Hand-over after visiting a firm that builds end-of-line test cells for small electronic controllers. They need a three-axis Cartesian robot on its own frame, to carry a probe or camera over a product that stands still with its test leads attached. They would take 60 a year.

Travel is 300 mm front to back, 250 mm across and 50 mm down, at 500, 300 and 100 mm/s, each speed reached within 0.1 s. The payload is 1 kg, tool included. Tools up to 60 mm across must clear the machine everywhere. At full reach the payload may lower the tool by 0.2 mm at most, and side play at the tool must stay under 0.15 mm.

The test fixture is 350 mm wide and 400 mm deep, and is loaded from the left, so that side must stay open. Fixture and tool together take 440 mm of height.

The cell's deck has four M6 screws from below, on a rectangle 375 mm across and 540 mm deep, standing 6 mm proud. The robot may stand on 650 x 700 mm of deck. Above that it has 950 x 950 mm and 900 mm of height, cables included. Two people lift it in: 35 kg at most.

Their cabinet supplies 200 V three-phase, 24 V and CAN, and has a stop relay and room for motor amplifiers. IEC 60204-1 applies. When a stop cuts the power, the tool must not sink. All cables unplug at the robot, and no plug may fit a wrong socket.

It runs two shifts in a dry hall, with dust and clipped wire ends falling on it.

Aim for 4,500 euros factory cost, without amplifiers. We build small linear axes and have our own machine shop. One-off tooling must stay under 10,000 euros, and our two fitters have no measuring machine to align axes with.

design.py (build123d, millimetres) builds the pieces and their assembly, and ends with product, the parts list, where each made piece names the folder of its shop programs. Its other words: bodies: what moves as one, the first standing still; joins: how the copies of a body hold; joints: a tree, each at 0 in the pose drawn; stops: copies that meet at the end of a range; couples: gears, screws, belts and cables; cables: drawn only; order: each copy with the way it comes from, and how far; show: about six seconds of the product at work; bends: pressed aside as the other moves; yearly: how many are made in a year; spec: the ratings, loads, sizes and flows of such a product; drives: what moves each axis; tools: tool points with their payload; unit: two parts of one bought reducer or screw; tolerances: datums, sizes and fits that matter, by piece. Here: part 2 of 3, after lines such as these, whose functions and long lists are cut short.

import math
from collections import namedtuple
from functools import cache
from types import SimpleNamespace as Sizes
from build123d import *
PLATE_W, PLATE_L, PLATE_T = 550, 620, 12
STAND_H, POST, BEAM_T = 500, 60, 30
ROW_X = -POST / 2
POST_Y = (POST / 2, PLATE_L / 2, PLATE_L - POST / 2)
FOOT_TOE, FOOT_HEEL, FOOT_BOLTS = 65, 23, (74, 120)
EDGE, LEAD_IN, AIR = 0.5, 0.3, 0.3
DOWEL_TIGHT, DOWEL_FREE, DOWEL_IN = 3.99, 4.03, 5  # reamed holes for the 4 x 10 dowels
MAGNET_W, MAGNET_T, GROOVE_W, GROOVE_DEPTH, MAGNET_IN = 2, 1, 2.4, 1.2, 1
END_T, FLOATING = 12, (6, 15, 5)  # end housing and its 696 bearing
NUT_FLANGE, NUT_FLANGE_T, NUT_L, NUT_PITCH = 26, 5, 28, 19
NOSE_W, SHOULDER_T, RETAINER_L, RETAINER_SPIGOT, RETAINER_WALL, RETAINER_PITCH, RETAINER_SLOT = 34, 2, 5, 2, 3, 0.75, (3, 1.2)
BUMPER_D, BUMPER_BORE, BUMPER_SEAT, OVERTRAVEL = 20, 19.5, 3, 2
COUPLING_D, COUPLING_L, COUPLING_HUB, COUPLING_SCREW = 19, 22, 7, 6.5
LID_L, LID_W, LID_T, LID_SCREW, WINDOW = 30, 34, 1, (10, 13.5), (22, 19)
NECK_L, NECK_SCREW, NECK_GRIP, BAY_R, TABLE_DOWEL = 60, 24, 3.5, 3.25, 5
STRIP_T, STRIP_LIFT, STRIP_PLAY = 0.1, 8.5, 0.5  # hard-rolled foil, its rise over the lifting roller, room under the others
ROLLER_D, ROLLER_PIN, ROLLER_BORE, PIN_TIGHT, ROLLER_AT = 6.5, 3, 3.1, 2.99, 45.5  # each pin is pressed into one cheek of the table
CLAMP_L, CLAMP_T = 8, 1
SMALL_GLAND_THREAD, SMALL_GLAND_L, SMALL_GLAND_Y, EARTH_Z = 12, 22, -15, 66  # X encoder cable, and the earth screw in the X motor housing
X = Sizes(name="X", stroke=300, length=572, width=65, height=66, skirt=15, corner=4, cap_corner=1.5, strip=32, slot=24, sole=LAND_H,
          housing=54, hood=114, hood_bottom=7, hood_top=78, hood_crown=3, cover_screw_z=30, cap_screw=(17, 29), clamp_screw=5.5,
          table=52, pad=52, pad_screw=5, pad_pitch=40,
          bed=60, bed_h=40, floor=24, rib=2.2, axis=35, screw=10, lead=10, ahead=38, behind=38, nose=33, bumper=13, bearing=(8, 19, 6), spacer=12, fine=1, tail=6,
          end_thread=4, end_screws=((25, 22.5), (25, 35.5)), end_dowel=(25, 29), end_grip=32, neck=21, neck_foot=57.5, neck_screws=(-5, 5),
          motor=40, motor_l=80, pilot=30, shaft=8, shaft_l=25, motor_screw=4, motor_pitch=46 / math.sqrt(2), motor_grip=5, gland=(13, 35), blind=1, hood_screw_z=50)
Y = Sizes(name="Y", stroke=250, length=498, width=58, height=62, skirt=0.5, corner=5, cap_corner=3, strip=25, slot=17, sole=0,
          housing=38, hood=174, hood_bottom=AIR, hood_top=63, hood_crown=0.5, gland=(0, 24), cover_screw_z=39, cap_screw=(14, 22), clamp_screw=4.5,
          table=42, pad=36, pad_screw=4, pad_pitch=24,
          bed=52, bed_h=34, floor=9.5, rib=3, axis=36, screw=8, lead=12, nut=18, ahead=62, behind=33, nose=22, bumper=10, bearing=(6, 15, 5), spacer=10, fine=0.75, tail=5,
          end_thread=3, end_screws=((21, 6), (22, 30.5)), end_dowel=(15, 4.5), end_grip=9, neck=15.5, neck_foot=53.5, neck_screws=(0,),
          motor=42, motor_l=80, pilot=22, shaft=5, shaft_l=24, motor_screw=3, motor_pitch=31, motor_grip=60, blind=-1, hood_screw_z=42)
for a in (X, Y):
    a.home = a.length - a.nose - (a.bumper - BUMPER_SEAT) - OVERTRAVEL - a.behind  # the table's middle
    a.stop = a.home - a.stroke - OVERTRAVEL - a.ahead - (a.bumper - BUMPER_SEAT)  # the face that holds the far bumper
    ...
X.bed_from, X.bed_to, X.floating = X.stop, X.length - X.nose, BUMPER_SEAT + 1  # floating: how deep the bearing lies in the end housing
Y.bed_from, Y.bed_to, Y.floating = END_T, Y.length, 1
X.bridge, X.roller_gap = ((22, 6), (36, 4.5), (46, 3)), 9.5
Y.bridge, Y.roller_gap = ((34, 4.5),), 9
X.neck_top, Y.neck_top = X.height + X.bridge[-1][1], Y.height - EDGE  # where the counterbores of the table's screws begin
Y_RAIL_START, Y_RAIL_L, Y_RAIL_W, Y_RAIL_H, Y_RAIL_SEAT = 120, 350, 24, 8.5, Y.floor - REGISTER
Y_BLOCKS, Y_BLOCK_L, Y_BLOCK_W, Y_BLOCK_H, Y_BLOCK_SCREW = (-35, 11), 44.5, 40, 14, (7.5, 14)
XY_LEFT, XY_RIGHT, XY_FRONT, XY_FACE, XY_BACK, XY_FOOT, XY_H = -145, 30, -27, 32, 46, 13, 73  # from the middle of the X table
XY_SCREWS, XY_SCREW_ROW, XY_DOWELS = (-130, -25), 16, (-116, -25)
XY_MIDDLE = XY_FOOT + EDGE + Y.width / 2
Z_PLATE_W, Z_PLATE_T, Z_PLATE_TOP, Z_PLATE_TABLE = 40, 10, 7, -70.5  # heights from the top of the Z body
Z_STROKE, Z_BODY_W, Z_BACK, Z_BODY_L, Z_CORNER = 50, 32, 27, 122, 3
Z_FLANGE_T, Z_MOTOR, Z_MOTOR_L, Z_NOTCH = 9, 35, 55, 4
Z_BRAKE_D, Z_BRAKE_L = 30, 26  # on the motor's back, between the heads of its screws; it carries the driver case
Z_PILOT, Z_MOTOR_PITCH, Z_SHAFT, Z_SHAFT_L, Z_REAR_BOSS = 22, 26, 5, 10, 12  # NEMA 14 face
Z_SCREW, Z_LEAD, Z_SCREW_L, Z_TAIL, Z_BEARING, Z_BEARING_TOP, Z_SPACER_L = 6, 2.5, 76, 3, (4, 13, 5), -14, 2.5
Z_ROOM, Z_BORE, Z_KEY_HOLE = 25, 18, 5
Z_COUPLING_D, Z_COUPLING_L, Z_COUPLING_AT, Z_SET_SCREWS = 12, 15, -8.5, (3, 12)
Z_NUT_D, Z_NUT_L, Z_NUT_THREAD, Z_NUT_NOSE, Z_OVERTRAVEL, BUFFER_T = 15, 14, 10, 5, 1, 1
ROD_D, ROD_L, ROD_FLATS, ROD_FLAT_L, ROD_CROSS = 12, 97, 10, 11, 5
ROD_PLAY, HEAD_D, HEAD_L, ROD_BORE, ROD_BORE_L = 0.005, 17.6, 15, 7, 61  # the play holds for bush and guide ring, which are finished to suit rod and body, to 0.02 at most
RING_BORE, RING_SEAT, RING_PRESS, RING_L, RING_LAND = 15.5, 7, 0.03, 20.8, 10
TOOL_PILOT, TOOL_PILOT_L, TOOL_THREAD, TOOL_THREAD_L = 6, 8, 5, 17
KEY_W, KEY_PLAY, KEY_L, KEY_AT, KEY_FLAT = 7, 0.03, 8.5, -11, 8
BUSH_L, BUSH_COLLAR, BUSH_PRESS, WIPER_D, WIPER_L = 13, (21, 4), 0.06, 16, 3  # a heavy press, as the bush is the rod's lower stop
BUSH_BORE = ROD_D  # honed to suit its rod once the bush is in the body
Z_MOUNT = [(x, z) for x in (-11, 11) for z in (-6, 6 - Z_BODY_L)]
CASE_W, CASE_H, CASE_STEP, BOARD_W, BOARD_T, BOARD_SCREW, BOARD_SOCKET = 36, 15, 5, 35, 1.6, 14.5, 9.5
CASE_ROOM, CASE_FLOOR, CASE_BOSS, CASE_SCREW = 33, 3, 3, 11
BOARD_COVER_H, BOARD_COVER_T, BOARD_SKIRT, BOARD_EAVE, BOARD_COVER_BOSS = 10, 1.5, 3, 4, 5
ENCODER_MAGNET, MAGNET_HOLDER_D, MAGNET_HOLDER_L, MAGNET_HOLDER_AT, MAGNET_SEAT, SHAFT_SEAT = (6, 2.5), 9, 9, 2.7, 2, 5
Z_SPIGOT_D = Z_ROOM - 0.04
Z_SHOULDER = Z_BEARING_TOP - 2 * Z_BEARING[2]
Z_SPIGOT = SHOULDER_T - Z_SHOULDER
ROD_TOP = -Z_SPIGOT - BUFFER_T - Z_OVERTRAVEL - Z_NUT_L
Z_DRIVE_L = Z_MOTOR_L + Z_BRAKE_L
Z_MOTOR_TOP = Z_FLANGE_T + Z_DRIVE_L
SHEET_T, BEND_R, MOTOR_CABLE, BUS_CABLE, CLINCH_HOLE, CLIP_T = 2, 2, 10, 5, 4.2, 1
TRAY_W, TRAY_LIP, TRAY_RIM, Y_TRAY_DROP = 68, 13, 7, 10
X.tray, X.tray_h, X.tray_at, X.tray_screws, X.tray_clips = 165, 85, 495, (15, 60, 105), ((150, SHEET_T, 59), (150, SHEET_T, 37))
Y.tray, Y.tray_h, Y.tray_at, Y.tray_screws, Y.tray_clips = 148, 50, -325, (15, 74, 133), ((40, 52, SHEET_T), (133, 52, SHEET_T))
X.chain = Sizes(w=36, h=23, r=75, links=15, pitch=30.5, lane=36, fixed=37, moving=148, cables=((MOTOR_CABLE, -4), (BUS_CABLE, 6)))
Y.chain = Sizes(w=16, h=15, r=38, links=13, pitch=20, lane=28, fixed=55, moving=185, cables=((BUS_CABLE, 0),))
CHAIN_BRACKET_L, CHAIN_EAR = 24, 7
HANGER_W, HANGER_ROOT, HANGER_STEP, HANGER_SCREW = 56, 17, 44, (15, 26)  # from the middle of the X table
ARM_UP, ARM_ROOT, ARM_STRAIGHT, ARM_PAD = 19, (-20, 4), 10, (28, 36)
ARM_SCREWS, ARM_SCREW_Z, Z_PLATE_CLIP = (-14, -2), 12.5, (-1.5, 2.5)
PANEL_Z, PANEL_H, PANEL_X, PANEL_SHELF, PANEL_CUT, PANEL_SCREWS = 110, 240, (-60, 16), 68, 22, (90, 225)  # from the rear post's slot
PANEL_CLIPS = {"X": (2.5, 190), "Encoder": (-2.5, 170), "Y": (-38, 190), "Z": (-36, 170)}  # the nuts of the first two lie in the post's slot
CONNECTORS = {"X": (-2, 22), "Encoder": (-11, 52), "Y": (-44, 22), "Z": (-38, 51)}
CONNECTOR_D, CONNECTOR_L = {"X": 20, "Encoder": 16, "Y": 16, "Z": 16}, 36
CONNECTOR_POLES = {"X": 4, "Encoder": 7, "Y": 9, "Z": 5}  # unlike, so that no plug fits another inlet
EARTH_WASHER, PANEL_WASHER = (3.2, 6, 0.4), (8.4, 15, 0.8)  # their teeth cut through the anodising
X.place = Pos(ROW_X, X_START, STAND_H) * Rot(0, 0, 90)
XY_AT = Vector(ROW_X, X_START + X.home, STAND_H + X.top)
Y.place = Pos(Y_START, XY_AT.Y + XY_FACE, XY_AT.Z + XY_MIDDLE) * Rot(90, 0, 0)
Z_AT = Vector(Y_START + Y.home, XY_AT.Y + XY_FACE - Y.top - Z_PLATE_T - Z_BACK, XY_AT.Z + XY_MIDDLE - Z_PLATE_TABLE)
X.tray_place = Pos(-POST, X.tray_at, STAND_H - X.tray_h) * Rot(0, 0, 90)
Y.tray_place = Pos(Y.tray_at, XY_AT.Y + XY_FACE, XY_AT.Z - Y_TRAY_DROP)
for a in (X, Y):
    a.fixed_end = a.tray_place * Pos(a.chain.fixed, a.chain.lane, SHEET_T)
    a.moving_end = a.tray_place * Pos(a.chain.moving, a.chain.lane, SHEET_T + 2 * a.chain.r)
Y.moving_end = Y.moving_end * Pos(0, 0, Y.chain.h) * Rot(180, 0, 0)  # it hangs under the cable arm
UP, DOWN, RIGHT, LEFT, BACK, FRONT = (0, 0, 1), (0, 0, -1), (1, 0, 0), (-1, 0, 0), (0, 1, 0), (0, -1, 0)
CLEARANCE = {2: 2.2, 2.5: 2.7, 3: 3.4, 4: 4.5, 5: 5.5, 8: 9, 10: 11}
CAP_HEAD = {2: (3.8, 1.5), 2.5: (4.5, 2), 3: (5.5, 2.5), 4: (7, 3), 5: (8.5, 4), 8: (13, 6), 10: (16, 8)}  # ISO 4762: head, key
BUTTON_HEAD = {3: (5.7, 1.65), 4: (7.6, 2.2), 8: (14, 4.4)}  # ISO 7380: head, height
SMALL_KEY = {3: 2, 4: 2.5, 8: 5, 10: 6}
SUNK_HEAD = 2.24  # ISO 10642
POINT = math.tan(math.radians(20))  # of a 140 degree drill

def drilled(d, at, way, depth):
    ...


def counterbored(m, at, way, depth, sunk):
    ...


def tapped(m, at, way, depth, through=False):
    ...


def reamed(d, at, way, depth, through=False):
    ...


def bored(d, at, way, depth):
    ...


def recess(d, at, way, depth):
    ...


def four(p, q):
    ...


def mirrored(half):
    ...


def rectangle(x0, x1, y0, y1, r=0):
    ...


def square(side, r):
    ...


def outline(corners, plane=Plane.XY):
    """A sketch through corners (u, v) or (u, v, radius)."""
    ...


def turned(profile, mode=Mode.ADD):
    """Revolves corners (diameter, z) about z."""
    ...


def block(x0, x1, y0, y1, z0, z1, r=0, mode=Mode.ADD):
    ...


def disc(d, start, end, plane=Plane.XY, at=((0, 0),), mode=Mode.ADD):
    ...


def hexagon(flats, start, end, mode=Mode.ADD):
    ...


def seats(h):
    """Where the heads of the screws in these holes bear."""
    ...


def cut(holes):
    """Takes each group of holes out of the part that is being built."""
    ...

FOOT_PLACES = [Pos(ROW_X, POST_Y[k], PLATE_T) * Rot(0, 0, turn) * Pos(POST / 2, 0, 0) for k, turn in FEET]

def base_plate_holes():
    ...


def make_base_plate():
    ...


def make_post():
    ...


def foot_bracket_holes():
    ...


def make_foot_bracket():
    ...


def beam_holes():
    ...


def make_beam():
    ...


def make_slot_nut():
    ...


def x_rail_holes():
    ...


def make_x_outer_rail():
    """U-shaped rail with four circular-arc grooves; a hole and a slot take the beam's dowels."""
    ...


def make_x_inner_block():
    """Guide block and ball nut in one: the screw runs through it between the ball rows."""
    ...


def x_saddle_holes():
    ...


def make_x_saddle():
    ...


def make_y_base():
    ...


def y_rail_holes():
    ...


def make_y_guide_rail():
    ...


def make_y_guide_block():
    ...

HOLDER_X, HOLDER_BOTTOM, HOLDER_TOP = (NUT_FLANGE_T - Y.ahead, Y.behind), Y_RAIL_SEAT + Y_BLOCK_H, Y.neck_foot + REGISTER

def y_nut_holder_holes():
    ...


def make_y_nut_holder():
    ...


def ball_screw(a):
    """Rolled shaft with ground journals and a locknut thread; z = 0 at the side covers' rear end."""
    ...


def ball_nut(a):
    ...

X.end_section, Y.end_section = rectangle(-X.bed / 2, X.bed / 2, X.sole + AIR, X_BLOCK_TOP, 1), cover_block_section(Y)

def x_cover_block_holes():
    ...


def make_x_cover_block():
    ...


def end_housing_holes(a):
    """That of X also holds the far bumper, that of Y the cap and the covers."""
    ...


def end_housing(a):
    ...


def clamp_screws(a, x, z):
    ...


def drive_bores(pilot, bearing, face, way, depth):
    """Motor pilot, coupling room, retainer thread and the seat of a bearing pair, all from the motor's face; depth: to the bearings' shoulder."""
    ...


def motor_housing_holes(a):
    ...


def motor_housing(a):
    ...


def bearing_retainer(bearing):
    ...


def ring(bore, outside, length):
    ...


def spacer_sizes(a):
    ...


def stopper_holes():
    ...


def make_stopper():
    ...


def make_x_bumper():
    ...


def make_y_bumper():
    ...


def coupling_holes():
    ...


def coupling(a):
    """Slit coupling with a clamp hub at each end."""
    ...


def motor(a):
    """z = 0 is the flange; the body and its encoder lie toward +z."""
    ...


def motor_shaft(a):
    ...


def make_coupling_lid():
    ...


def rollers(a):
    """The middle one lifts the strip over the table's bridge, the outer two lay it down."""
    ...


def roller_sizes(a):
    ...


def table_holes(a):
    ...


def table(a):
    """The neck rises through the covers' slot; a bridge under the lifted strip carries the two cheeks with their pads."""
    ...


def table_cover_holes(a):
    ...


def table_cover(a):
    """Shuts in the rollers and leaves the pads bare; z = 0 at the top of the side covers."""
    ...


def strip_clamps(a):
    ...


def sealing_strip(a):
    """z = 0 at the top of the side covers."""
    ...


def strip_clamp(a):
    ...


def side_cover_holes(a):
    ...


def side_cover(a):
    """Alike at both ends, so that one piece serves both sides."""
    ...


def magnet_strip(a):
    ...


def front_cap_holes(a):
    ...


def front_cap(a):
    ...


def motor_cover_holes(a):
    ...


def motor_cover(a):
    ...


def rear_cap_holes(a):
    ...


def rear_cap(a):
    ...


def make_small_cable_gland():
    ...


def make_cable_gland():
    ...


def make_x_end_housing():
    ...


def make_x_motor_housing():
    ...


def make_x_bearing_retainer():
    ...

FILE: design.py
def make_x_table():
    return table(X)


def make_x_table_cover():
    return table_cover(X)


def make_x_sealing_strip():
    return sealing_strip(X)


def make_x_strip_clamp():
    return strip_clamp(X)


def make_x_side_cover():
    return side_cover(X)


def make_x_front_cap():
    return front_cap(X)


def make_x_motor_cover():
    return motor_cover(X)


def make_x_rear_cap():
    return rear_cap(X)


def make_x_bearing_spacer():
    return ring(*spacer_sizes(X))


def make_x_strip_roller():
    return ring(*roller_sizes(X))


def make_y_end_housing():
    return end_housing(Y)


def make_y_motor_housing():
    return motor_housing(Y)


def make_y_bearing_retainer():
    return bearing_retainer(Y.bearing)


def make_y_table():
    return table(Y)


def make_y_table_cover():
    return table_cover(Y)


def make_y_sealing_strip():
    return sealing_strip(Y)


def make_y_strip_clamp():
    return strip_clamp(Y)


def make_y_side_cover():
    return side_cover(Y)


def make_y_front_cap():
    return front_cap(Y)


def make_y_motor_cover():
    return motor_cover(Y)


def make_y_rear_cap():
    return rear_cap(Y)


def make_y_bearing_spacer():
    return ring(*spacer_sizes(Y))


def make_y_strip_roller():
    return ring(*roller_sizes(Y))


# ---------------------------------------------------------------- Adapters
XY_SECTION = [(XY_FRONT, 0), (XY_BACK, 0), (XY_BACK, XY_H), (XY_FACE, XY_H), (XY_FACE, XY_FOOT), (XY_FRONT, XY_FOOT)]


def xy_bracket_holes():
    """Two dowels at each joint set Y square and level. What is left is shimmed behind the Y base, whose screws are reached from the rear with Y in place."""
    return Sizes(table=counterbored(5, [(x, y, XY_FOOT) for x, y in four(X.pad_y, X.pad_pitch / 2)], DOWN, XY_FOOT, 5.5),
                 pins=reamed(DOWEL_FREE, [(side * X.pad_y, TABLE_DOWEL, 0) for side in (-1, 1)], UP, DOWEL_IN + AIR),
                 hanger=tapped(4, [(x, y, 0) for x, y, _ in cable_hanger_holes().bracket.at], UP, 8),
                 base=counterbored(5, [(x, XY_BACK, XY_MIDDLE + side * XY_SCREW_ROW) for x in XY_SCREWS for side in (-1, 1)], FRONT, XY_BACK - XY_FACE, 5.5),
                 dowel=reamed(DOWEL_TIGHT, [(x, XY_FACE, XY_MIDDLE) for x in XY_DOWELS], BACK, DOWEL_IN),
                 clip=tapped(3, [(XY_RIGHT - 8, XY_BACK, XY_MIDDLE - clip_reach(MOTOR_CABLE))], FRONT, 7))


def make_xy_bracket():
    with BuildPart() as bracket:
        extrude(outline(XY_SECTION, Plane.YZ.offset(XY_LEFT)), XY_RIGHT - XY_LEFT)
        cut(xy_bracket_holes())
    return bracket.part


Z_PLATE_OUTLINE = rectangle(-Z_PLATE_W / 2, Z_PLATE_W / 2, -Z_BODY_L, Z_PLATE_TOP, 1)


def z_plate_holes():
    return Sizes(table=counterbored(4, [(x, 0, Z_PLATE_TABLE + z) for x, z in four(Y.pad_pitch / 2, Y.pad_y)], BACK, Z_PLATE_T, 4.5),
                 dowel=reamed(DOWEL_FREE, [(TABLE_DOWEL, Z_PLATE_T, Z_PLATE_TABLE + side * Y.pad_y) for side in (-1, 1)], FRONT, DOWEL_IN + AIR),
                 body=counterbored(4, [(x, Z_PLATE_T, z) for x, z in Z_MOUNT], FRONT, Z_PLATE_T, 4.5),
                 key=key_hole(Z_PLATE_T, 0),
                 clip=tapped(3, [(Z_PLATE_CLIP[0], Z_PLATE_T, Z_PLATE_CLIP[1])], FRONT, Z_PLATE_T, True),
                 arm=tapped(4, [(x, Z_PLATE_T, ARM_Z + ARM_SCREW_Z) for x in ARM_SCREWS], FRONT, Z_PLATE_T, True))


def make_z_plate():
    with BuildPart() as plate:
        extrude(outline(Z_PLATE_OUTLINE, Plane.XZ), -Z_PLATE_T)
        cut(z_plate_holes())
    return plate.part


# ---------------------------------------------------------------- Z actuator
Z_BODY_SECTION = mirrored([(Z_BODY_W / 2, -Z_BODY_W / 2, Z_CORNER), (Z_BODY_W / 2, Z_BACK)])
Z_FLANGE_SECTION = rectangle(-Z_MOTOR / 2, Z_MOTOR / 2, -Z_MOTOR / 2, Z_BACK - EDGE, 1.5)
Z_CORNERS = four(Z_MOTOR_PITCH / 2, Z_MOTOR_PITCH / 2)
KEY_SLOT = rectangle(-KEY_W / 2, KEY_W / 2, ROD_TOP + KEY_AT - Z_STROKE - 8, ROD_TOP + KEY_AT + 8, 3.3)
Z_NOTCH_AT, Z_NOTCH_R = Z_MOTOR_PITCH / 2 - 3.2, 3.25
Z_FLANGE_NOTCHES = [(*sorted((side * Z_NOTCH_AT, side * Z_MOTOR)), -Z_MOTOR, -Z_NOTCH_AT, 0, Z_NOTCH) for side in (-1, 1)]


def key_hole(outside, inside):
    """Lets the hexagon key reach the coupling's lower set screw."""
    return drilled(Z_KEY_HOLE, [(0, outside, Z_COUPLING_AT + Z_SET_SCREWS[0])], FRONT, outside - inside + 1)


def z_body_holes():
    floor = Z_SPIGOT + AIR
    return Sizes(room=bored(Z_ROOM, (0, 0, 0), DOWN, floor),
                 guide=reamed(Z_BORE, [(0, 0, -floor)], DOWN, Z_BODY_L - floor, True),
                 motor=tapped(3, [(x, y, 0) for x, y in Z_CORNERS], DOWN, 6.5),
                 collar=recess(BUSH_COLLAR[0] + 0.25, (0, 0, -Z_BODY_L), UP, BUSH_COLLAR[1]),
                 plate=tapped(4, [(x, Z_BACK, z) for x, z in Z_MOUNT], FRONT, 8),
                 key=key_hole(Z_BACK, Z_ROOM / 2))


def make_z_body():
    with BuildPart() as body:
        extrude(outline(Z_BODY_SECTION), -Z_BODY_L)
        cut(z_body_holes())
        extrude(outline(KEY_SLOT, Plane.XZ), -Z_BACK, mode=Mode.SUBTRACT)
    return body.part


def z_flange_holes():
    return Sizes(**drive_bores(Z_PILOT, Z_BEARING, (0, 0, Z_FLANGE_T), DOWN, Z_FLANGE_T - Z_SHOULDER),
                 way=drilled(Z_BEARING[1] - RETAINER_WALL, [(0, 0, Z_FLANGE_T)], DOWN, Z_FLANGE_T + Z_SPIGOT),
                 key=key_hole(Z_ROOM / 2, Z_PILOT / 2 - EDGE),
                 motor=drilled(CLEARANCE[3], [(x, y, Z_FLANGE_T) for x, y in Z_CORNERS], DOWN, Z_FLANGE_T))


def make_z_flange():
    with BuildPart() as flange:
        extrude(outline(Z_FLANGE_SECTION), Z_FLANGE_T)
        for notch in Z_FLANGE_NOTCHES:
            block(*notch, Z_NOTCH_R, Mode.SUBTRACT)
        disc(Z_SPIGOT_D, -Z_SPIGOT, 0)
        cut(z_flange_holes())
    return flange.part


def z_motor_holes():
    return Sizes(case=tapped(3, [(side * CASE_SCREW, 0, Z_DRIVE_L) for side in (-1, 1)], DOWN, 6))


def make_z_motor():
    half, notch = Z_MOTOR / 2, Z_NOTCH_AT
    with BuildPart() as case:
        block(-half, half, -half, half, 0, Z_MOTOR_L, 1.5)
        disc(Z_PILOT - 0.03, -2, 0)
        disc(Z_BRAKE_D, Z_MOTOR_L, Z_DRIVE_L)
        disc(Z_REAR_BOSS - 0.1, Z_DRIVE_L, Z_DRIVE_L + 2)
        block(2, 12, half, half + 2, Z_MOTOR_L - 12, Z_MOTOR_L - 6)  # lead outlet
        for i, j in four(1, 1):
            block(*sorted((i * notch, i * Z_MOTOR)), *sorted((j * notch, j * Z_MOTOR)), Z_MOTOR_L - Z_NOTCH, Z_MOTOR_L, 3, Mode.SUBTRACT)
        disc(CLEARANCE[3], 0, Z_MOTOR_L, at=Z_CORNERS, mode=Mode.SUBTRACT)
        disc(Z_SHAFT + 0.06, -2, Z_DRIVE_L + 2, mode=Mode.SUBTRACT)
        cut(z_motor_holes())
    return case.part


def make_z_motor_shaft():
    with BuildPart() as shaft:
        disc(Z_SHAFT, -Z_SHAFT_L, Z_DRIVE_L + MAGNET_HOLDER_AT + SHAFT_SEAT)
        chamfer(shaft.edges().filter_by(GeomType.CIRCLE), LEAD_IN)
        block(-3, 3, Z_SHAFT / 2 - 0.5, 3, -Z_SHAFT_L, -2.5, mode=Mode.SUBTRACT)  # flat for the set screw
    return shaft.part


def z_coupling_holes():
    return Sizes(hubs=tapped(3, [(0, Z_COUPLING_D / 2, z) for z in Z_SET_SCREWS], FRONT, Z_COUPLING_D / 2 - 0.5, True))


def make_z_coupling():
    r, middle = Z_COUPLING_D / 2, Z_COUPLING_L / 2
    with BuildPart() as body:
        turned([(Z_TAIL + 0.02, 0), (Z_COUPLING_D, 0), (Z_COUPLING_D, Z_COUPLING_L), (Z_SHAFT + 0.02, Z_COUPLING_L), (Z_SHAFT + 0.02, middle - 2), (Z_TAIL + 0.02, middle - 2)])
        for side in (-1, 1):
            block(*sorted((-3.5 * side, r * side)), -r, r, middle + side - 0.3, middle + side + 0.3, mode=Mode.SUBTRACT)
        cut(z_coupling_holes())
    return body.part


def make_z_ball_screw():
    tip, thread_end, end = Z_SHOULDER - Z_SCREW_L, Z_COUPLING_AT - 0.3, -2
    with BuildPart() as screw:
        turned([(0, tip), (Z_SCREW - 1, tip), (Z_SCREW, tip + 0.5), (Z_SCREW, Z_SHOULDER), (Z_BEARING[0], Z_SHOULDER), (Z_BEARING[0], thread_end - 0.3),
                (Z_TAIL, thread_end), (Z_TAIL, end - 0.3), (Z_TAIL - 0.6, end), (0, end)])
        block(-2, 2, Z_TAIL / 2 - 0.3, 2, Z_COUPLING_AT + 1, end, mode=Mode.SUBTRACT)  # flat for the set screw
    return screw.part


def make_z_ball_nut():
    with BuildPart() as nut:
        turned([(Z_SCREW + 0.1, -Z_NUT_NOSE), (Z_NUT_THREAD, -Z_NUT_NOSE), (Z_NUT_THREAD, 0), (Z_NUT_D, 0), (Z_NUT_D, Z_NUT_L), (Z_SCREW + 0.1, Z_NUT_L)])
        for side in (-1, 1):
            block(*sorted((6.5 * side, 8 * side)), -5, 5, 3, 9, mode=Mode.SUBTRACT)  # spanner flats
    return nut.part


def make_z_bearing_retainer():
    return bearing_retainer(Z_BEARING)


ROD_OUTSIDE = [(RING_BORE - 2 * LEAD_IN, 0), (RING_BORE + RING_PRESS, -EDGE), (RING_BORE + RING_PRESS, -RING_SEAT), (HEAD_D, -RING_SEAT), (HEAD_D, -HEAD_L),
               (ROD_D - ROD_PLAY, -HEAD_L), (ROD_D - ROD_PLAY, 1 - ROD_L), (ROD_D - 1, -ROD_L)]
NUT_THREAD_L, NUT_CORE_L = Z_NUT_NOSE + 1.5, Z_NUT_NOSE + 3.2


def z_rod_holes():
    return Sizes(tool=tapped(TOOL_THREAD, [(0, 0, -ROD_L)], UP, TOOL_THREAD_L),
                 pilot=bored(TOOL_PILOT, (0, 0, -ROD_L), UP, TOOL_PILOT_L),
                 cross=drilled(3, [(0, ROD_FLATS / 2, ROD_CROSS - ROD_L)], FRONT, ROD_FLATS),
                 key=tapped(3, [(0, KEY_FLAT, KEY_AT)], FRONT, KEY_FLAT - ROD_BORE / 2 + 0.5, True))


def make_z_rod():
    with BuildPart() as rod:
        turned([*ROD_OUTSIDE, (0, -ROD_L), (0, -ROD_BORE_L - POINT * ROD_BORE / 2), (ROD_BORE, -ROD_BORE_L), (ROD_BORE, -NUT_CORE_L),
                (Z_NUT_THREAD - 1, -NUT_CORE_L), (Z_NUT_THREAD - 1, -NUT_THREAD_L), (Z_NUT_THREAD, -NUT_THREAD_L), (Z_NUT_THREAD, 0)])
        block(-ROD_D, ROD_D, KEY_FLAT, HEAD_D, -HEAD_L, -RING_SEAT, mode=Mode.SUBTRACT)
        for side in (-1, 1):
            block(-ROD_D, ROD_D, *sorted((side * ROD_FLATS / 2, side * ROD_D)), -ROD_L, ROD_FLAT_L - ROD_L, mode=Mode.SUBTRACT)
        cut(z_rod_holes())
    return rod.part


RING_OUTSIDE = [(HEAD_D, 0), (HEAD_D, RING_L - RING_LAND - EDGE), (Z_BORE - ROD_PLAY, RING_L - RING_LAND), (Z_BORE - ROD_PLAY, RING_L)]
KEY_OUTLINE = square(KEY_W - KEY_PLAY, EDGE)
Z_SPACER = (Z_BEARING[0] + 0.1, Z_BEARING[0] + 2.4, Z_SPACER_L)
BUFFER = (ROD_D + 0.5, Z_BORE - 0.8, BUFFER_T)
BUSH_OUTSIDE = [(BUSH_COLLAR[0], 0), BUSH_COLLAR, (Z_BORE + BUSH_PRESS, BUSH_COLLAR[1]), (Z_BORE + BUSH_PRESS, BUSH_L - 1), (Z_BORE - 0.6, BUSH_L)]
BUSH_INSIDE = [(WIPER_D + 2 * LEAD_IN, 0), (WIPER_D, LEAD_IN), (WIPER_D, WIPER_L), (BUSH_BORE, WIPER_L), (BUSH_BORE, BUSH_L)]
MAGNET_HOLDER_INSIDE = [(ENCODER_MAGNET[0] + 0.05, MAGNET_HOLDER_L), (ENCODER_MAGNET[0] + 0.05, MAGNET_HOLDER_L - MAGNET_SEAT),
                        (Z_SHAFT + 0.05, MAGNET_HOLDER_L - MAGNET_SEAT), (Z_SHAFT + 0.05, 0)]


def make_z_guide_ring():
    """Pressed onto the rod's head, it reaches up round the ball nut: fully out, ring and bush span 41 and leave the tip 0.09 of play."""
    with BuildPart() as guide:
        turned([(RING_BORE, 0), *RING_OUTSIDE, (RING_BORE, RING_L)])
    return guide.part


def make_z_key():
    with BuildPart() as key:
        extrude(outline(KEY_OUTLINE), KEY_L)
        disc(CLEARANCE[3], 0, KEY_L, mode=Mode.SUBTRACT)
    return key.part


def make_z_bearing_spacer():
    return ring(*Z_SPACER)


def make_z_buffer():
    return ring(*BUFFER)


def make_z_wiper():
    return ring(ROD_D - ROD_PLAY, WIPER_D, WIPER_L)


def make_z_bush():
    with BuildPart() as bush:
        turned(BUSH_OUTSIDE + BUSH_INSIDE[::-1])
    return bush.part


def make_magnet_holder():
    with BuildPart() as holder:
        turned([(MAGNET_HOLDER_D, 0), (MAGNET_HOLDER_D, MAGNET_HOLDER_L), *MAGNET_HOLDER_INSIDE])
    return holder.part


def make_encoder_magnet():
    with BuildPart() as magnet:
        disc(ENCODER_MAGNET[0], 0, ENCODER_MAGNET[1])
    return magnet.part


def case_room():
    """The pocket under the board, with a boss for each of its screws."""
    half, boss = CASE_ROOM / 2, BOARD_SCREW - CASE_BOSS
    return mirrored([(CASE_BOSS, -boss, 2.5), (CASE_BOSS, -half, 2.3), (half, -half, 2.3), (half, half, 2.3), (CASE_BOSS, half, 2.3), (CASE_BOSS, boss, 2.5)])


def driver_case_holes():
    return Sizes(boss=drilled(Z_REAR_BOSS, [(0, 0, 0)], UP, CASE_FLOOR),
                 motor=drilled(CLEARANCE[3], [(side * CASE_SCREW, 0, 0) for side in (-1, 1)], UP, CASE_FLOOR),
                 board=tapped(2, [(0, side * BOARD_SCREW, CASE_H) for side in (-1, 1)], DOWN, 5.5))


def make_driver_case():
    with BuildPart() as case:
        extrude(outline(square(Z_MOTOR, 1.5)), CASE_STEP)
        extrude(outline(square(CASE_W, 1.5), Plane.XY.offset(CASE_STEP)), CASE_H - CASE_STEP)
        extrude(outline(case_room(), Plane.XY.offset(CASE_FLOOR)), CASE_H, mode=Mode.SUBTRACT)
        cut(driver_case_holes())
    return case.part


def make_driver_board():
    with BuildPart() as board:
        extrude(outline(square(BOARD_W, 1)), BOARD_T)
        disc(CLEARANCE[2], 0, BOARD_T, at=[(0, -BOARD_SCREW), (0, BOARD_SCREW)], mode=Mode.SUBTRACT)
    return board.part


def make_board_cover():
    """Keeps wire ends off the driver board; open at the back for its plugs, under an eave. z = 0 on the board."""
    half, screws = CASE_W / 2 + AIR, [(0, -BOARD_SCREW), (0, BOARD_SCREW)]
    wall, roof = half + BOARD_COVER_T, BOARD_COVER_H - BOARD_COVER_T
    with BuildPart() as cover:
        block(-wall, wall, -wall, half + BOARD_EAVE, -BOARD_SKIRT, BOARD_COVER_H, 1)
        block(-half, half, -half, 2 * half, -BOARD_SKIRT, roof, 1, Mode.SUBTRACT)
        disc(BOARD_COVER_BOSS, 0, roof, at=screws)
        disc(CLEARANCE[2], 0, BOARD_COVER_H, at=screws, mode=Mode.SUBTRACT)
    return cover.part


# ---------------------------------------------------------------- Cable ways
OUTER_R = BEND_R + SHEET_T


def clip_reach(cable):
    """From a P-clip's screw to the middle of its cable."""
    return cable / 2 + CLIP_T + 3


@cache
def cable_clip(cable):
    middle = [(clip_reach(cable), cable / 2 + CLIP_T)]
    with BuildPart() as clip:
        block(-4, 4, -4, clip_reach(cable), 0, 2 * CLIP_T)
        disc(cable + 2 * CLIP_T - 0.02, -4, 4, Plane.YZ, middle)
        disc(cable + 0.1, -4, 4, Plane.YZ, middle, Mode.SUBTRACT)  # screwed down, it squeezes the sheath
        disc(CLEARANCE[3], 0, 2 * CLIP_T, mode=Mode.SUBTRACT)
    return clip.part


def ear_screws(a):
    """From the mouth of a chain bracket."""
    return [(-CHAIN_BRACKET_L / 2, side * (a.chain.w + CHAIN_EAR) / 2) for side in (-1, 1)]


def chain_bracket(a):
    """End of an energy chain, which leaves along x; its rear half clamps the cables."""
    half, high = a.chain.w / 2, a.chain.h
    with BuildPart() as bracket:
        block(-CHAIN_BRACKET_L, 0, -half - CHAIN_EAR, half + CHAIN_EAR, 0, 2 * CLIP_T, 2)
        block(-CHAIN_BRACKET_L, 0, -half, half, 0, high)
        block(-CHAIN_BRACKET_L / 2, 0, 3 - half, half - 3, 2.5, high - 2.5, mode=Mode.SUBTRACT)
        for d, y in a.chain.cables:
            disc(d + 0.1, -CHAIN_BRACKET_L, 0, Plane.YZ, [(y, high / 2)], Mode.SUBTRACT)
        disc(CLEARANCE[3], 0, 2 * CLIP_T, at=ear_screws(a), mode=Mode.SUBTRACT)
    return bracket.part


def tray_holes(a):
    """The cables come back along the wall of the X tray, and along the floor of the Y tray."""
    return Sizes(wall=drilled(5, [(x, SHEET_T, a.tray_h - TRAY_RIM) for x in a.tray_screws], FRONT, SHEET_T),
                 chain=drilled(CLINCH_HOLE, [(a.chain.fixed + x, a.chain.lane + y, SHEET_T) for x, y in ear_screws(a)], DOWN, SHEET_T),
                 clips=drilled(CLINCH_HOLE, a.tray_clips, FRONT if a is X else DOWN, SHEET_T))


def cable_tray(a):
    section = [(0, a.tray_h), (0, 0, OUTER_R), (TRAY_W, 0, OUTER_R), (TRAY_W, TRAY_LIP), (TRAY_W - SHEET_T, TRAY_LIP),
               (TRAY_W - SHEET_T, SHEET_T, BEND_R), (SHEET_T, SHEET_T, BEND_R), (SHEET_T, a.tray_h)]
    with BuildPart() as tray:
        extrude(outline(section, Plane.YZ), a.tray)
        cut(tray_holes(a))
    return tray.part


def make_x_cable_tray():
    return cable_tray(X)


def make_y_cable_tray():
    return cable_tray(Y)


HANGER_X, HANGER_END, HANGER_Z = X.moving_end.position - XY_AT


def cable_hanger_holes():
    return Sizes(bracket=drilled(CLEARANCE[4], [(HANGER_X + side * HANGER_SCREW[0], HANGER_SCREW[1], -SHEET_T) for side in (-1, 1)], UP, SHEET_T),
                 chain=drilled(CLINCH_HOLE, [(HANGER_X + y, HANGER_END + x, HANGER_Z) for x, y in ear_screws(X)], DOWN, SHEET_T))


def make_cable_hanger():
    """Tows the X chain behind the XY bracket."""
    step, low = HANGER_STEP - SHEET_T, HANGER_Z - SHEET_T
    section = [(HANGER_ROOT, 0), (HANGER_ROOT, -SHEET_T), (step, -SHEET_T, BEND_R), (step, low, OUTER_R), (HANGER_END, low),
               (HANGER_END, HANGER_Z), (HANGER_STEP, HANGER_Z, BEND_R), (HANGER_STEP, 0, OUTER_R)]
    with BuildPart() as hanger:
        extrude(outline(section, Plane.YZ.offset(HANGER_X)), HANGER_W / 2, both=True)
        cut(cable_hanger_holes())
    return hanger.part


ARM_X, ARM_Y, ARM_Z = Y.moving_end.position - Z_AT - Vector(CHAIN_BRACKET_L / 2, Z_BACK + Z_PLATE_T, 0)  # the middle of the arm's pad


def arm_outline(start):
    left, right = ([(root, start), (root, ARM_STRAIGHT), *[(ARM_X + side * ARM_PAD[0] / 2, ARM_Y + end * ARM_PAD[1] / 2) for end in (-1, 1)]]
                   for root, side in zip(ARM_ROOT, (-1, 1)))
    return right + left[::-1]


def cable_arm_holes():
    return Sizes(plate=drilled(CLEARANCE[4], [(x, SHEET_T, ARM_SCREW_Z) for x in ARM_SCREWS], FRONT, SHEET_T),
                 chain=drilled(CLINCH_HOLE, [(ARM_X, ARM_Y + y, 0) for _, y in ear_screws(Y)], UP, SHEET_T))


def make_cable_arm():
    """Reaches from the Z plate across the Y actuator and tows the Y chain."""
    far = ARM_Y + ARM_PAD[1] / 2
    section = [(0, ARM_UP), (0, 0, OUTER_R), (far, 0), (far, SHEET_T), (SHEET_T, SHEET_T, BEND_R), (SHEET_T, ARM_UP)]
    with BuildPart() as arm:
        extrude(outline(section, Plane.YZ), far, both=True)
        extrude(outline(arm_outline(0)), far, both=True, mode=Mode.INTERSECT)
        cut(cable_arm_holes())
    return arm.part


def connector_panel_holes():
    return Sizes(post=drilled(CLEARANCE[8], [(0, SHEET_T, z) for z in PANEL_SCREWS], FRONT, SHEET_T),
                 clips=drilled(CLINCH_HOLE, [(x, SHEET_T, z) for x, z in PANEL_CLIPS.values()], FRONT, SHEET_T),
                 **{name: drilled(CONNECTOR_D[name] + 0.3, [(x, y, SHEET_T)], DOWN, SHEET_T) for name, (x, y) in CONNECTORS.items()})


def make_connector_panel():
    section = [(0, PANEL_H), (0, 0, OUTER_R), (PANEL_SHELF, 0), (PANEL_SHELF, SHEET_T), (SHEET_T, SHEET_T, BEND_R), (SHEET_T, PANEL_H)]
    with BuildPart() as panel:
        extrude(outline(section, Plane.YZ.offset(PANEL_X[0])), PANEL_X[1] - PANEL_X[0])
        chamfer(panel.edges().filter_by(Axis.Z).group_by(Axis.Y)[-1], PANEL_CUT)
        cut(connector_panel_holes())
    return panel.part


def connector(name):
    """Keyed bulkhead coupler, whose closed shell grips the cable's sheath; its mouth points down, z = 0 bears on the panel."""
    d = CONNECTOR_D[name]
    pins = PolarLocations(d / 2 - 4.5, CONNECTOR_POLES[name]).locations
    with BuildPart() as socket:
        turned([(0, -4), (d - 4, -4), (d - 4, -16), (d, -16), (d, 0), (d + 5, 0), (d + 5, 3), (d + 2, 3), (d + 2, CONNECTOR_L - 5), (13, CONNECTOR_L), (0, CONNECTOR_L)])
        block(-1, 1, d / 2 - 3.2, d / 2 - 1.5, -15, -4)
        disc(1, -10, -4, at=pins)
        disc(1, -12.5, -4, at=pins[:1])  # earth or 0 V makes first and breaks last
    return socket.part


def make_earth_lug():
    with BuildPart() as lug:
        block(-3.5, 3.5, -3.5, 12, 0, 0.8, 3)
        block(-2, 2, 6, 12, 0.8, 3.5)
        disc(3.2, 0, 0.8, mode=Mode.SUBTRACT)
    return lug.part


# ---------------------------------------------------------------- Standard parts
def shank(m, length):
    return [(0, -length), (0.77 * m, -length), (m, 0.12 * m - length)]


@cache
def cap_screw(m, length):
    head, key = CAP_HEAD[m]
    with BuildPart() as screw:
        turned([*shank(m, length), (m, 0), (head, 0), (head, 0.9 * m), (head - 0.2 * m, m), (0, m)])
        hexagon(key, 0.45 * m, m, Mode.SUBTRACT)
    return screw.part


@cache
def button_screw(m, length):
    head, high = BUTTON_HEAD[m]
    with BuildPart() as screw:
        with BuildSketch(Plane.XZ):
            with BuildLine():
                Polyline((0.22 * head, high), (0, high), *[(d / 2, z) for d, z in shank(m, length)], (m / 2, 0), (head / 2, 0), (head / 2, 0.15 * high))
                RadiusArc((head / 2, 0.15 * high), (0.22 * head, high), -0.6 * head)
            make_face()
        revolve(axis=Axis.Z)
        hexagon(SMALL_KEY[m], 0.4 * high, high, Mode.SUBTRACT)
    return screw.part


@cache
def sunk_screw(m, length):
    with BuildPart() as screw:
        turned([*shank(m, length), (m, (1 - SUNK_HEAD) * m / 2), (SUNK_HEAD * m, 0), (0, 0)])
        hexagon(SMALL_KEY[m], -0.44 * m, 0, Mode.SUBTRACT)
    return screw.part


@cache
def set_screw(m, length):
    with BuildPart() as screw:
        turned([*shank(m, length), (m, 0), (0, 0)])
        hexagon(m / 2, -0.4 * length, 0, Mode.SUBTRACT)
    return screw.part


@cache
def hex_nut(m, flats, high):
    with BuildPart() as nut:
        hexagon(flats, 0, high)
        turned([(m, 0), (0.98 * flats, 0), (1.2 * flats, 0.07 * flats), (1.2 * flats, high - 0.07 * flats), (0.98 * flats, high), (m, high)], Mode.INTERSECT)
    return nut.part


@cache
def clinch_nut():
    with BuildPart() as nut:
        turned([(3, -0.9), (CLINCH_HOLE, -0.9), (CLINCH_HOLE, 0), (6.3, 0), (6.3, 1.5), (3, 1.5)])
    return nut.part


@cache
def dowel(d, length):
    with BuildPart() as pin:
        disc(d, 0, length)
        chamfer(pin.edges().filter_by(GeomType.CIRCLE), d / 10)
    return pin.part


@cache
def inner_ring(bore, outside, width):
    return ring(bore, bore + 0.32 * (outside - bore), width)


@cache
def outer_ring(bore, outside, width):
    return ring(bore + 0.32 * (outside - bore) + 0.1, outside, width)


# ---------------------------------------------------------------- Where each copy stands
def within(parents, places):
    return [parent * place for parent in parents for place in places]


def pinned(parent, holes):
    """Dowels that stand on the floors of these holes."""
    return within([parent], seats(holes._replace(sunk=DOWEL_IN)))

def slide_places(a):
    """Places of the pieces that both slides have."""
    def coaxial(x):
        return Pos(x, 0, a.axis) * Rot(0, 90, 0)

    front, rear, slider = Pos(a.bed_from - END_T, 0, 0), Pos(a.length, 0, 0), Pos(a.home, 0, 0)
    hood, back = Pos(a.length + a.housing, 0, 0), Pos(a.length + a.housing + a.hood, 0, 0)
    sides = [Pos(a.length / 2, 0, 0) * Rot(0, 0, turn) for turn in (0, 180)]
    seat, flange = coaxial(a.length + a.seat), coaxial(a.length + a.face)
    hub, lid = coaxial(a.length + a.coupling - COUPLING_L / 2), Pos(a.length + a.coupling, 0, a.hood_top)
    pair, floating = [seat, seat * Pos(0, 0, a.bearing[2])], [coaxial(a.bed_from - a.floating - FLOATING[2])]
    places = {
        "ball screw": [coaxial(a.length)],
        "bumper": [coaxial(a.stop - BUMPER_SEAT), coaxial(a.home + a.behind + OVERTRAVEL)],
        "end housing": [front],
        "end housing screw": within([front], seats(end_housing_holes(a).bed)),
        "housing dowel": pinned(front, end_housing_holes(a).dowel) + pinned(rear, motor_housing_holes(a).dowel),
        "floating bearing inner ring": floating,
        "floating bearing outer ring": floating,
        "motor housing": [rear],
        "motor housing screw": within([rear], seats(motor_housing_holes(a).bed)),
        "fixed bearing inner ring": pair,
        "fixed bearing outer ring": pair,
        "bearing retainer": [seat * Pos(0, 0, 2 * a.bearing[2])],
        "bearing spacer": [coaxial(a.length + a.locknut - a.spacer)],
        "locknut": [coaxial(a.length + a.locknut)],
        "coupling": [hub],
        "coupling screw": within([hub], seats(coupling_holes().head)),
        "motor": [flange],
        "motor shaft": [flange],
        "motor screw": [flange * Pos(x, y, a.motor_grip) for x, y in four(a.motor_pitch / 2, a.motor_pitch / 2)],
        "coupling lid": [lid],
        "lid screw": [lid * Pos(x, y, LID_T) for x, y in four(*LID_SCREW)],
        "motor cover": [hood],
        "motor cover screw": [hood * place for holes in vars(motor_cover_holes(a)).values() for place in seats(holes)],
        "rear cap": [back],
        "cable gland": within([back], seats(rear_cap_holes(a).gland)),
        "table": [slider],
        "table screw": within([slider], seats(table_holes(a).neck)),
        "table dowel": pinned(slider, table_holes(a).dowel),
        "strip roller": [slider * Pos(x, roller_sizes(a)[2] / 2, z) * Rot(90, 0, 0) for x, z in rollers(a)],
        "roller pin": [slider * Pos(x, a.table / 2 - 1, z) * Rot(90, 0, 0) for x, z in rollers(a)],
        "table cover": [Pos(a.home, 0, a.height)],
        "table cover screw": within([Pos(a.home, 0, a.height)], seats(table_cover_holes(a).table)),
        "side cover": sides,
        "side cover screw": within(sides, seats(side_cover_holes(a).ends)),
        "magnet strip": within(sides, [Pos(0, a.slot / 2 + MAGNET_IN + GROOVE_W / 2, a.height - GROOVE_DEPTH)]),
        "front cap": [Pos()],
        "front cap screw": seats(front_cap_holes(a).housing),
        "sealing strip": [Pos(0, 0, a.height)],
        "strip clamp": [Pos(x, 0, a.height + STRIP_T) for x in strip_clamps(a)],
        "strip screw": [Pos(p) for x in strip_clamps(a) for p in clamp_screws(a, x, a.height + STRIP_T + CLAMP_T)],
    }
    return {f"{a.name} {name}": within([a.place], spots) for name, spots in places.items()}


def on_z(z, x=0, y=0):
    return Pos(Z_AT + Vector(x, y, z))


def clip_place(parent, hole, normal, toward):
    """A P-clip over that hole of a face, with its loop on the side toward."""
    return parent * Plane(hole, x_dir=Vector(toward).cross(Vector(normal)), z_dir=normal).location


BEAM, XY, Z_PLATE = Pos(ROW_X, 0, STAND_H - BEAM_T), Pos(XY_AT), on_z(0, y=Z_BACK)
Y_NUT, STOPPER = Y.place * Pos(Y.home + HOLDER_X[0], 0, Y.axis) * Rot(0, 90, 0), Y.place * Pos(Y.stop, 0, Y.floor)
ARM, PANEL = on_z(ARM_Z, y=Z_BACK + Z_PLATE_T), Pos(ROW_X, PLATE_L, PANEL_Z)
EARTH_LUG = clip_place(X.place, (X.length + X.face, 0, EARTH_Z), RIGHT, BACK)
PANEL_HOLES = dict(zip(PANEL_CLIPS, connector_panel_holes().clips.at))
LARGE_CLIPS = {
    "bracket": clip_place(XY, xy_bracket_holes().clip.at[0], BACK, UP),
    "X tray": clip_place(X.tray_place, X.tray_clips[0], BACK, UP),
    "X": clip_place(PANEL, PANEL_HOLES["X"], BACK, RIGHT),
    "Y": clip_place(PANEL, PANEL_HOLES["Y"], BACK, LEFT),
}
SMALL_CLIPS = {
    "plate": clip_place(Z_PLATE, z_plate_holes().clip.at[0], BACK, LEFT),
    "Y turn": clip_place(Y.tray_place, Y.tray_clips[0], UP, BACK),
    "Y tray": clip_place(Y.tray_place, Y.tray_clips[1], UP, BACK),
    "X tray": clip_place(X.tray_place, X.tray_clips[1], BACK, UP),
    "Encoder": clip_place(PANEL, PANEL_HOLES["Encoder"], BACK, LEFT),
    "Z": clip_place(PANEL, PANEL_HOLES["Z"], BACK, RIGHT),
}
CLINCHED = {
    "Cable arm": within([ARM], seats(cable_arm_holes().chain)),
    "Cable hanger": within([XY], seats(cable_hanger_holes().chain)),
    **{f"{a.name} cable tray": within([a.tray_place], seats(tray_holes(a).chain) + seats(tray_holes(a).clips)) for a in (X, Y)},
    "Connector panel": within([PANEL], seats(connector_panel_holes().clips)),
}
ON_SHEET = [(sheet, place) for sheet, places in CLINCHED.items() for place in places]

AT = {
    "Post": [Pos(ROW_X, y, PLATE_T) for y in POST_Y],
    "Post screw": seats(base_plate_holes().post),
    "Foot bracket": FOOT_PLACES,
    "Slot nut": within(FOOT_PLACES, [Pos(0, 0, z) * Rot(0, 90, 0) for z in FOOT_BOLTS]) + [PANEL * Pos(0, 0, z) * Rot(-90, 0, 90) for z in PANEL_SCREWS],
    "Bracket screw": within(FOOT_PLACES, seats(foot_bracket_holes().post) + seats(foot_bracket_holes().toe)),
    "Heel screw": seats(base_plate_holes().heel),
    "Beam screw": within([BEAM], seats(beam_holes().post) + seats(beam_holes().rear_post)),
    "Rail dowel": pinned(BEAM, beam_holes().dowel),
    "X rail screw": within([X.place], seats(x_rail_holes().beam)),
    "X saddle screw": within([X.place * Pos(X.home, 0, 0)], seats(x_saddle_holes().guide)),
    "X cover block screw": within([X.place], seats(x_cover_block_holes().beam)),
    **slide_places(X),
    "XY bracket screw": within([XY], seats(xy_bracket_holes().table)),
    "Y base dowel": pinned(XY, xy_bracket_holes().dowel),
    "Y base screw": within([XY], seats(xy_bracket_holes().base)),
    "Y guide block": [Y.place * Pos(Y.home + x, 0, Y_RAIL_SEAT) for x in Y_BLOCKS],
    "Y rail screw": within([Y.place * Pos(0, 0, Y_RAIL_SEAT)], seats(y_rail_holes().base)),
    "Y holder screw": within([Y.place * Pos(Y.home, 0, 0)], seats(y_nut_holder_holes().guide)),
    "Y nut screw": [Y_NUT * Pos(x, y, -NUT_FLANGE_T) * Rot(180, 0, 0) for x, y in four(NUT_PITCH / 2, NUT_PITCH / 2)],
    "Y stopper screw": within([STOPPER], seats(stopper_holes().bed)),
    **slide_places(Y),
    "Z plate screw": within([Z_PLATE], seats(z_plate_holes().table)),
    "Z body screw": within([Z_PLATE], seats(z_plate_holes().body)),
    "Z bearing inner ring": [on_z(Z_SHOULDER + k * Z_BEARING[2]) for k in range(2)],
    "Z bearing outer ring": [on_z(Z_SHOULDER + k * Z_BEARING[2]) for k in range(2)],
    "Z set screw": [on_z(Z_COUPLING_AT + z, y=flat + 4) * Rot(-90, 0, 0) for z, flat in zip(Z_SET_SCREWS, (Z_TAIL / 2 - 0.3, Z_SHAFT / 2 - 0.5))],
    "Z buffer": [on_z(-Z_SPIGOT - BUFFER_T), on_z(BUSH_L - Z_BODY_L)],
    "Z motor screw": [on_z(Z_FLANGE_T + Z_MOTOR_L - Z_NOTCH, x, y) for x, y in Z_CORNERS],
    "Driver case screw": [on_z(Z_MOTOR_TOP + CASE_FLOOR, side * CASE_SCREW) for side in (-1, 1)],
    "Board screw": [on_z(Z_MOTOR_TOP + CASE_H + BOARD_T + BOARD_COVER_H, y=side * BOARD_SCREW) for side in (-1, 1)],
    **{f"{a.name} tray screw": within([a.tray_place], seats(tray_holes(a).wall)) for a in (X, Y)},
    **{f"{a.name} chain bracket": [a.fixed_end, a.moving_end] for a in (X, Y)},
    "Hanger screw": within([XY], seats(cable_hanger_holes().bracket)),
    "Cable arm screw": within([ARM], seats(cable_arm_holes().plate)),
    "Panel washer": within([PANEL], seats(connector_panel_holes().post)),
    "Panel screw": within([PANEL * Pos(0, PANEL_WASHER[2], 0)], seats(connector_panel_holes().post)),
    **{f"{name} connector": [PANEL * Pos(x, y, SHEET_T)] for name, (x, y) in CONNECTORS.items()},
    "X connector nut": [PANEL * Pos(*CONNECTORS["X"]) * Rot(180, 0, 0)],
    "Connector nut": [PANEL * Pos(*CONNECTORS[name]) * Rot(180, 0, 0) for name in ("Encoder", "Y", "Z")],
    "Large cable clip": list(LARGE_CLIPS.values()),
    "Small cable clip": list(SMALL_CLIPS.values()),
    "Long clip screw": within([LARGE_CLIPS["bracket"], SMALL_CLIPS["plate"]], [Pos(0, 0, 2 * CLIP_T)]),
    "Clip screw": [place * Pos(0, 0, 2 * CLIP_T) for _, place in ON_SHEET],
    "Clinch nut": [place * Pos(0, 0, -SHEET_T) * Rot(180, 0, 0) for _, place in ON_SHEET],
}
AT["Small cable gland"] = within(AT["X rear cap"], seats(rear_cap_holes(X).encoder))
AT["Toothed lock washer"] = [EARTH_LUG, *AT["X motor cover screw"][:3]]  # they bond the X motor cover to the earthed housing
AT["X motor cover screw"][:3] = within(AT["Toothed lock washer"][1:], [Pos(0, 0, EARTH_WASHER[2])])
for shared in ("coupling lid", "cable gland"):
    AT[shared.capitalize()] = AT.pop(f"X {shared}") + AT.pop(f"Y {shared}")


def placed(name, piece):
    return [place * piece for place in AT[name]]


if __name__ == "__main__":
    assembly = Compound(children=[
        Pos() * make_base_plate(),  # Base plate-1
        *placed("Post", make_post()),  # Post
        *placed("Post screw", sunk_screw(10, 30)),  # Post screw
        *placed("Foot bracket", make_foot_bracket()),  # Foot bracket
        *placed("Slot nut", make_slot_nut()),  # Slot nut
        *placed("Bracket screw", cap_screw(8, 16)),  # Bracket screw
        *placed("Heel screw", sunk_screw(8, 25)),  # Heel screw
        BEAM * make_beam(),  # Beam-1
        *placed("Beam screw", cap_screw(10, 35)),  # Beam screw
        *placed("Rail dowel", dowel(4, 10)),  # Rail dowel
        X.place * make_x_outer_rail(),  # X outer rail-1
        X.place * Pos(X.home, 0, 0) * make_x_inner_block(),  # X inner block-1
        *placed("X rail screw", cap_screw(4, 10)),  # X rail screw
        *placed("X ball screw", ball_screw(X)),  # X ball screw
        X.place * Pos(X.home, 0, 0) * make_x_saddle(),  # X saddle-1
        *placed("X saddle screw", cap_screw(5, 10)),  # X saddle screw
        X.place * make_x_cover_block(),  # X cover block-1
        *placed("X cover block screw", cap_screw(4, 12)),  # X cover block screw
        *placed("X end housing", make_x_end_housing()),  # X end housing
        *placed("X end housing screw", cap_screw(4, 16)),  # X end housing screw
        *placed("X housing dowel", dowel(4, 10)),  # X housing dowel
        *placed("X floating bearing inner ring", inner_ring(*FLOATING)),  # X floating bearing inner ring
        *placed("X floating bearing outer ring", outer_ring(*FLOATING)),  # X floating bearing outer ring
        *placed("X motor housing", make_x_motor_housing()),  # X motor housing
        *placed("X motor housing screw", cap_screw(4, 40)),  # X motor housing screw
        *placed("X fixed bearing inner ring", inner_ring(*X.bearing)),  # X fixed bearing inner ring
        *placed("X fixed bearing outer ring", outer_ring(*X.bearing)),  # X fixed bearing outer ring
        *placed("X bearing retainer", make_x_bearing_retainer()),  # X bearing retainer
        *placed("X bearing spacer", make_x_bearing_spacer()),  # X bearing spacer
        *placed("X locknut", hex_nut(8, 13, 4)),  # X locknut
        *placed("X coupling", coupling(X)),  # X coupling
        *placed("X coupling screw", cap_screw(2.5, 6)),  # X coupling screw
        *placed("X motor", motor(X)),  # X motor
        *placed("X motor shaft", motor_shaft(X)),  # X motor shaft
        *placed("X motor screw", cap_screw(4, 12)),  # X motor screw
        *placed("X lid screw", button_screw(3, 6)),  # X lid screw
        *placed("X motor cover", make_x_motor_cover()),  # X motor cover
        *placed("X rear cap", make_x_rear_cap()),  # X rear cap
        *placed("X motor cover screw", button_screw(3, 8)),  # X motor cover screw
        *placed("X table", make_x_table()),  # X table
        *placed("X table screw", cap_screw(4, 10)),  # X table screw
        *placed("X strip roller", make_x_strip_roller()),  # X strip roller
        *placed("X roller pin", dowel(ROLLER_PIN, X.table - 2)),  # X roller pin
        *placed("X table cover", make_x_table_cover()),  # X table cover
        *placed("X table cover screw", sunk_screw(3, 8)),  # X table cover screw
        *placed("X side cover", make_x_side_cover()),  # X side cover
        *placed("X side cover screw", sunk_screw(3, 8)),  # X side cover screw
        *placed("X magnet strip", magnet_strip(X)),  # X magnet strip
        *placed("X front cap", make_x_front_cap()),  # X front cap
        *placed("X front cap screw", button_screw(4, 12)),  # X front cap screw
        *placed("X sealing strip", make_x_sealing_strip()),  # X sealing strip
        *placed("X strip clamp", make_x_strip_clamp()),  # X strip clamp
        *placed("X strip screw", button_screw(3, 8)),  # X strip screw
        *placed("X table dowel", dowel(4, 10)),  # X table dowel
        XY * make_xy_bracket(),  # XY bracket-1
        *placed("XY bracket screw", cap_screw(5, 16)),  # XY bracket screw
        *placed("Y base dowel", dowel(4, 10)),  # Y base dowel
        *placed("Y base screw", cap_screw(5, 16)),  # Y base screw
        Y.place * make_y_base(),  # Y base-1
        Y.place * Pos(0, 0, Y_RAIL_SEAT) * make_y_guide_rail(),  # Y guide rail-1
        *placed("Y guide block", make_y_guide_block()),  # Y guide block
        *placed("Y rail screw", cap_screw(4, 10)),  # Y rail screw
        Y.place * Pos(Y.home, 0, 0) * make_y_nut_holder(),  # Y nut holder-1
        *placed("Y holder screw", cap_screw(3, 30)),  # Y holder screw
        *placed("Y ball screw", ball_screw(Y)),  # Y ball screw
        Y_NUT * ball_nut(Y),  # Y ball nut-1
        *placed("Y nut screw", cap_screw(3, 10)),  # Y nut screw
        *placed("Y stopper screw", cap_screw(4, 40)),  # Y stopper screw
        *placed("Y end housing", make_y_end_housing()),  # Y end housing
        *placed("Y end housing screw", cap_screw(3, 16)),  # Y end housing screw
        *placed("Y housing dowel", dowel(4, 10)),  # Y housing dowel
        *placed("Y floating bearing inner ring", inner_ring(*FLOATING)),  # Y floating bearing inner ring
        *placed("Y floating bearing outer ring", outer_ring(*FLOATING)),  # Y floating bearing outer ring
        *placed("Y motor housing", make_y_motor_housing()),  # Y motor housing
        *placed("Y motor housing screw", cap_screw(3, 16)),  # Y motor housing screw
        *placed("Y fixed bearing inner ring", inner_ring(*Y.bearing)),  # Y fixed bearing inner ring
        *placed("Y fixed bearing outer ring", outer_ring(*Y.bearing)),  # Y fixed bearing outer ring
        *placed("Y bearing retainer", make_y_bearing_retainer()),  # Y bearing retainer
        *placed("Y bearing spacer", make_y_bearing_spacer()),  # Y bearing spacer
        *placed("Y locknut", hex_nut(6, 10, 3.2)),  # Y locknut
        *placed("Y coupling", coupling(Y)),  # Y coupling
        *placed("Y coupling screw", cap_screw(2.5, 6)),  # Y coupling screw
        *placed("Y motor", motor(Y)),  # Y motor
        *placed("Y motor shaft", motor_shaft(Y)),  # Y motor shaft
        *placed("Y motor screw", cap_screw(3, 65)),  # Y motor screw
        *placed("Y lid screw", button_screw(3, 6)),  # Y lid screw
        *placed("Y motor cover", make_y_motor_cover()),  # Y motor cover
        *placed("Y rear cap", make_y_rear_cap()),  # Y rear cap
        *placed("Y motor cover screw", button_screw(3, 8)),  # Y motor cover screw
        *placed("Y table", make_y_table()),  # Y table
        *placed("Y table screw", cap_screw(4, 10)),  # Y table screw
        *placed("Y strip roller", make_y_strip_roller()),  # Y strip roller
        *placed("Y roller pin", dowel(ROLLER_PIN, Y.table - 2)),  # Y roller pin
        *placed("Y table cover", make_y_table_cover()),  # Y table cover
        *placed("Y table cover screw", sunk_screw(3, 8)),  # Y table cover screw
        *placed("Y side cover", make_y_side_cover()),  # Y side cover
        *placed("Y side cover screw", sunk_screw(3, 8)),  # Y side cover screw
        *placed("Y magnet strip", magnet_strip(Y)),  # Y magnet strip
        *placed("Y front cap", make_y_front_cap()),  # Y front cap
        *placed("Y front cap screw", button_screw(4, 12)),  # Y front cap screw
        *placed("Y sealing strip", make_y_sealing_strip()),  # Y sealing strip
        *placed("Y strip clamp", make_y_strip_clamp()),  # Y strip clamp
        *placed("Y strip screw", button_screw(3, 8)),  # Y strip screw
        STOPPER * make_stopper(),  # Stopper-1
        *placed("X bumper", make_x_bumper()),  # X bumper
        *placed("Y bumper", make_y_bumper()),  # Y bumper
        *placed("Coupling lid", make_coupling_lid()),  # Coupling lid
        *placed("Cable gland", make_cable_gland()),  # Cable gland
        *placed("Small cable gland", make_small_cable_gland()),  # Small cable gland
        *placed("Y table dowel", dowel(4, 10)),  # Y table dowel
        Z_PLATE * make_z_plate(),  # Z plate-1
        *placed("Z plate screw", cap_screw(4, 12)),  # Z plate screw
        *placed("Z body screw", cap_screw(4, 12)),  # Z body screw
        on_z(0) * make_z_body(),  # Z body-1
        *placed("Z bearing inner ring", inner_ring(*Z_BEARING)),  # Z bearing inner ring
        *placed("Z bearing outer ring", outer_ring(*Z_BEARING)),  # Z bearing outer ring
        on_z(Z_BEARING_TOP) * make_z_bearing_retainer(),  # Z bearing retainer-1
        on_z(0) * make_z_ball_screw(),  # Z ball screw-1
        on_z(Z_BEARING_TOP) * make_z_bearing_spacer(),  # Z bearing spacer-1
        on_z(Z_BEARING_TOP + Z_SPACER_L) * hex_nut(4, 7, 2.2),  # Z locknut-1
        on_z(Z_COUPLING_AT) * make_z_coupling(),  # Z coupling-1
        *placed("Z set screw", set_screw(3, 4)),  # Z set screw
        on_z(ROD_TOP) * make_z_ball_nut(),  # Z ball nut-1
        on_z(ROD_TOP) * make_z_rod(),  # Z rod-1
        on_z(ROD_TOP - RING_SEAT) * make_z_guide_ring(),  # Z guide ring-1
        on_z(ROD_TOP + KEY_AT, y=KEY_FLAT) * Rot(-90, 0, 0) * make_z_key(),  # Z key-1
        on_z(ROD_TOP + KEY_AT, y=KEY_FLAT + KEY_L) * Rot(-90, 0, 0) * cap_screw(3, 12),  # Z key screw-1
        *placed("Z buffer", make_z_buffer()),  # Z buffer
        on_z(-Z_BODY_L) * make_z_bush(),  # Z bush-1
        on_z(-Z_BODY_L) * make_z_wiper(),  # Z wiper-1
        on_z(0) * make_z_flange(),  # Z flange-1
        on_z(Z_FLANGE_T) * make_z_motor(),  # Z motor-1
        on_z(Z_FLANGE_T) * make_z_motor_shaft(),  # Z motor shaft-1
        *placed("Z motor screw", cap_screw(3, 65)),  # Z motor screw
        on_z(Z_MOTOR_TOP + MAGNET_HOLDER_AT) * make_magnet_holder(),  # Magnet holder-1
        on_z(Z_MOTOR_TOP + MAGNET_HOLDER_AT + MAGNET_HOLDER_L - MAGNET_SEAT) * make_encoder_magnet(),  # Encoder magnet-1
        on_z(Z_MOTOR_TOP) * make_driver_case(),  # Driver case-1
        *placed("Driver case screw", cap_screw(3, 8)),  # Driver case screw
        on_z(Z_MOTOR_TOP + CASE_H) * make_driver_board(),  # Driver board-1
        on_z(Z_MOTOR_TOP + CASE_H + BOARD_T) * make_board_cover(),  # Board cover-1
        *placed("Board screw", cap_screw(2, 16)),  # Board screw
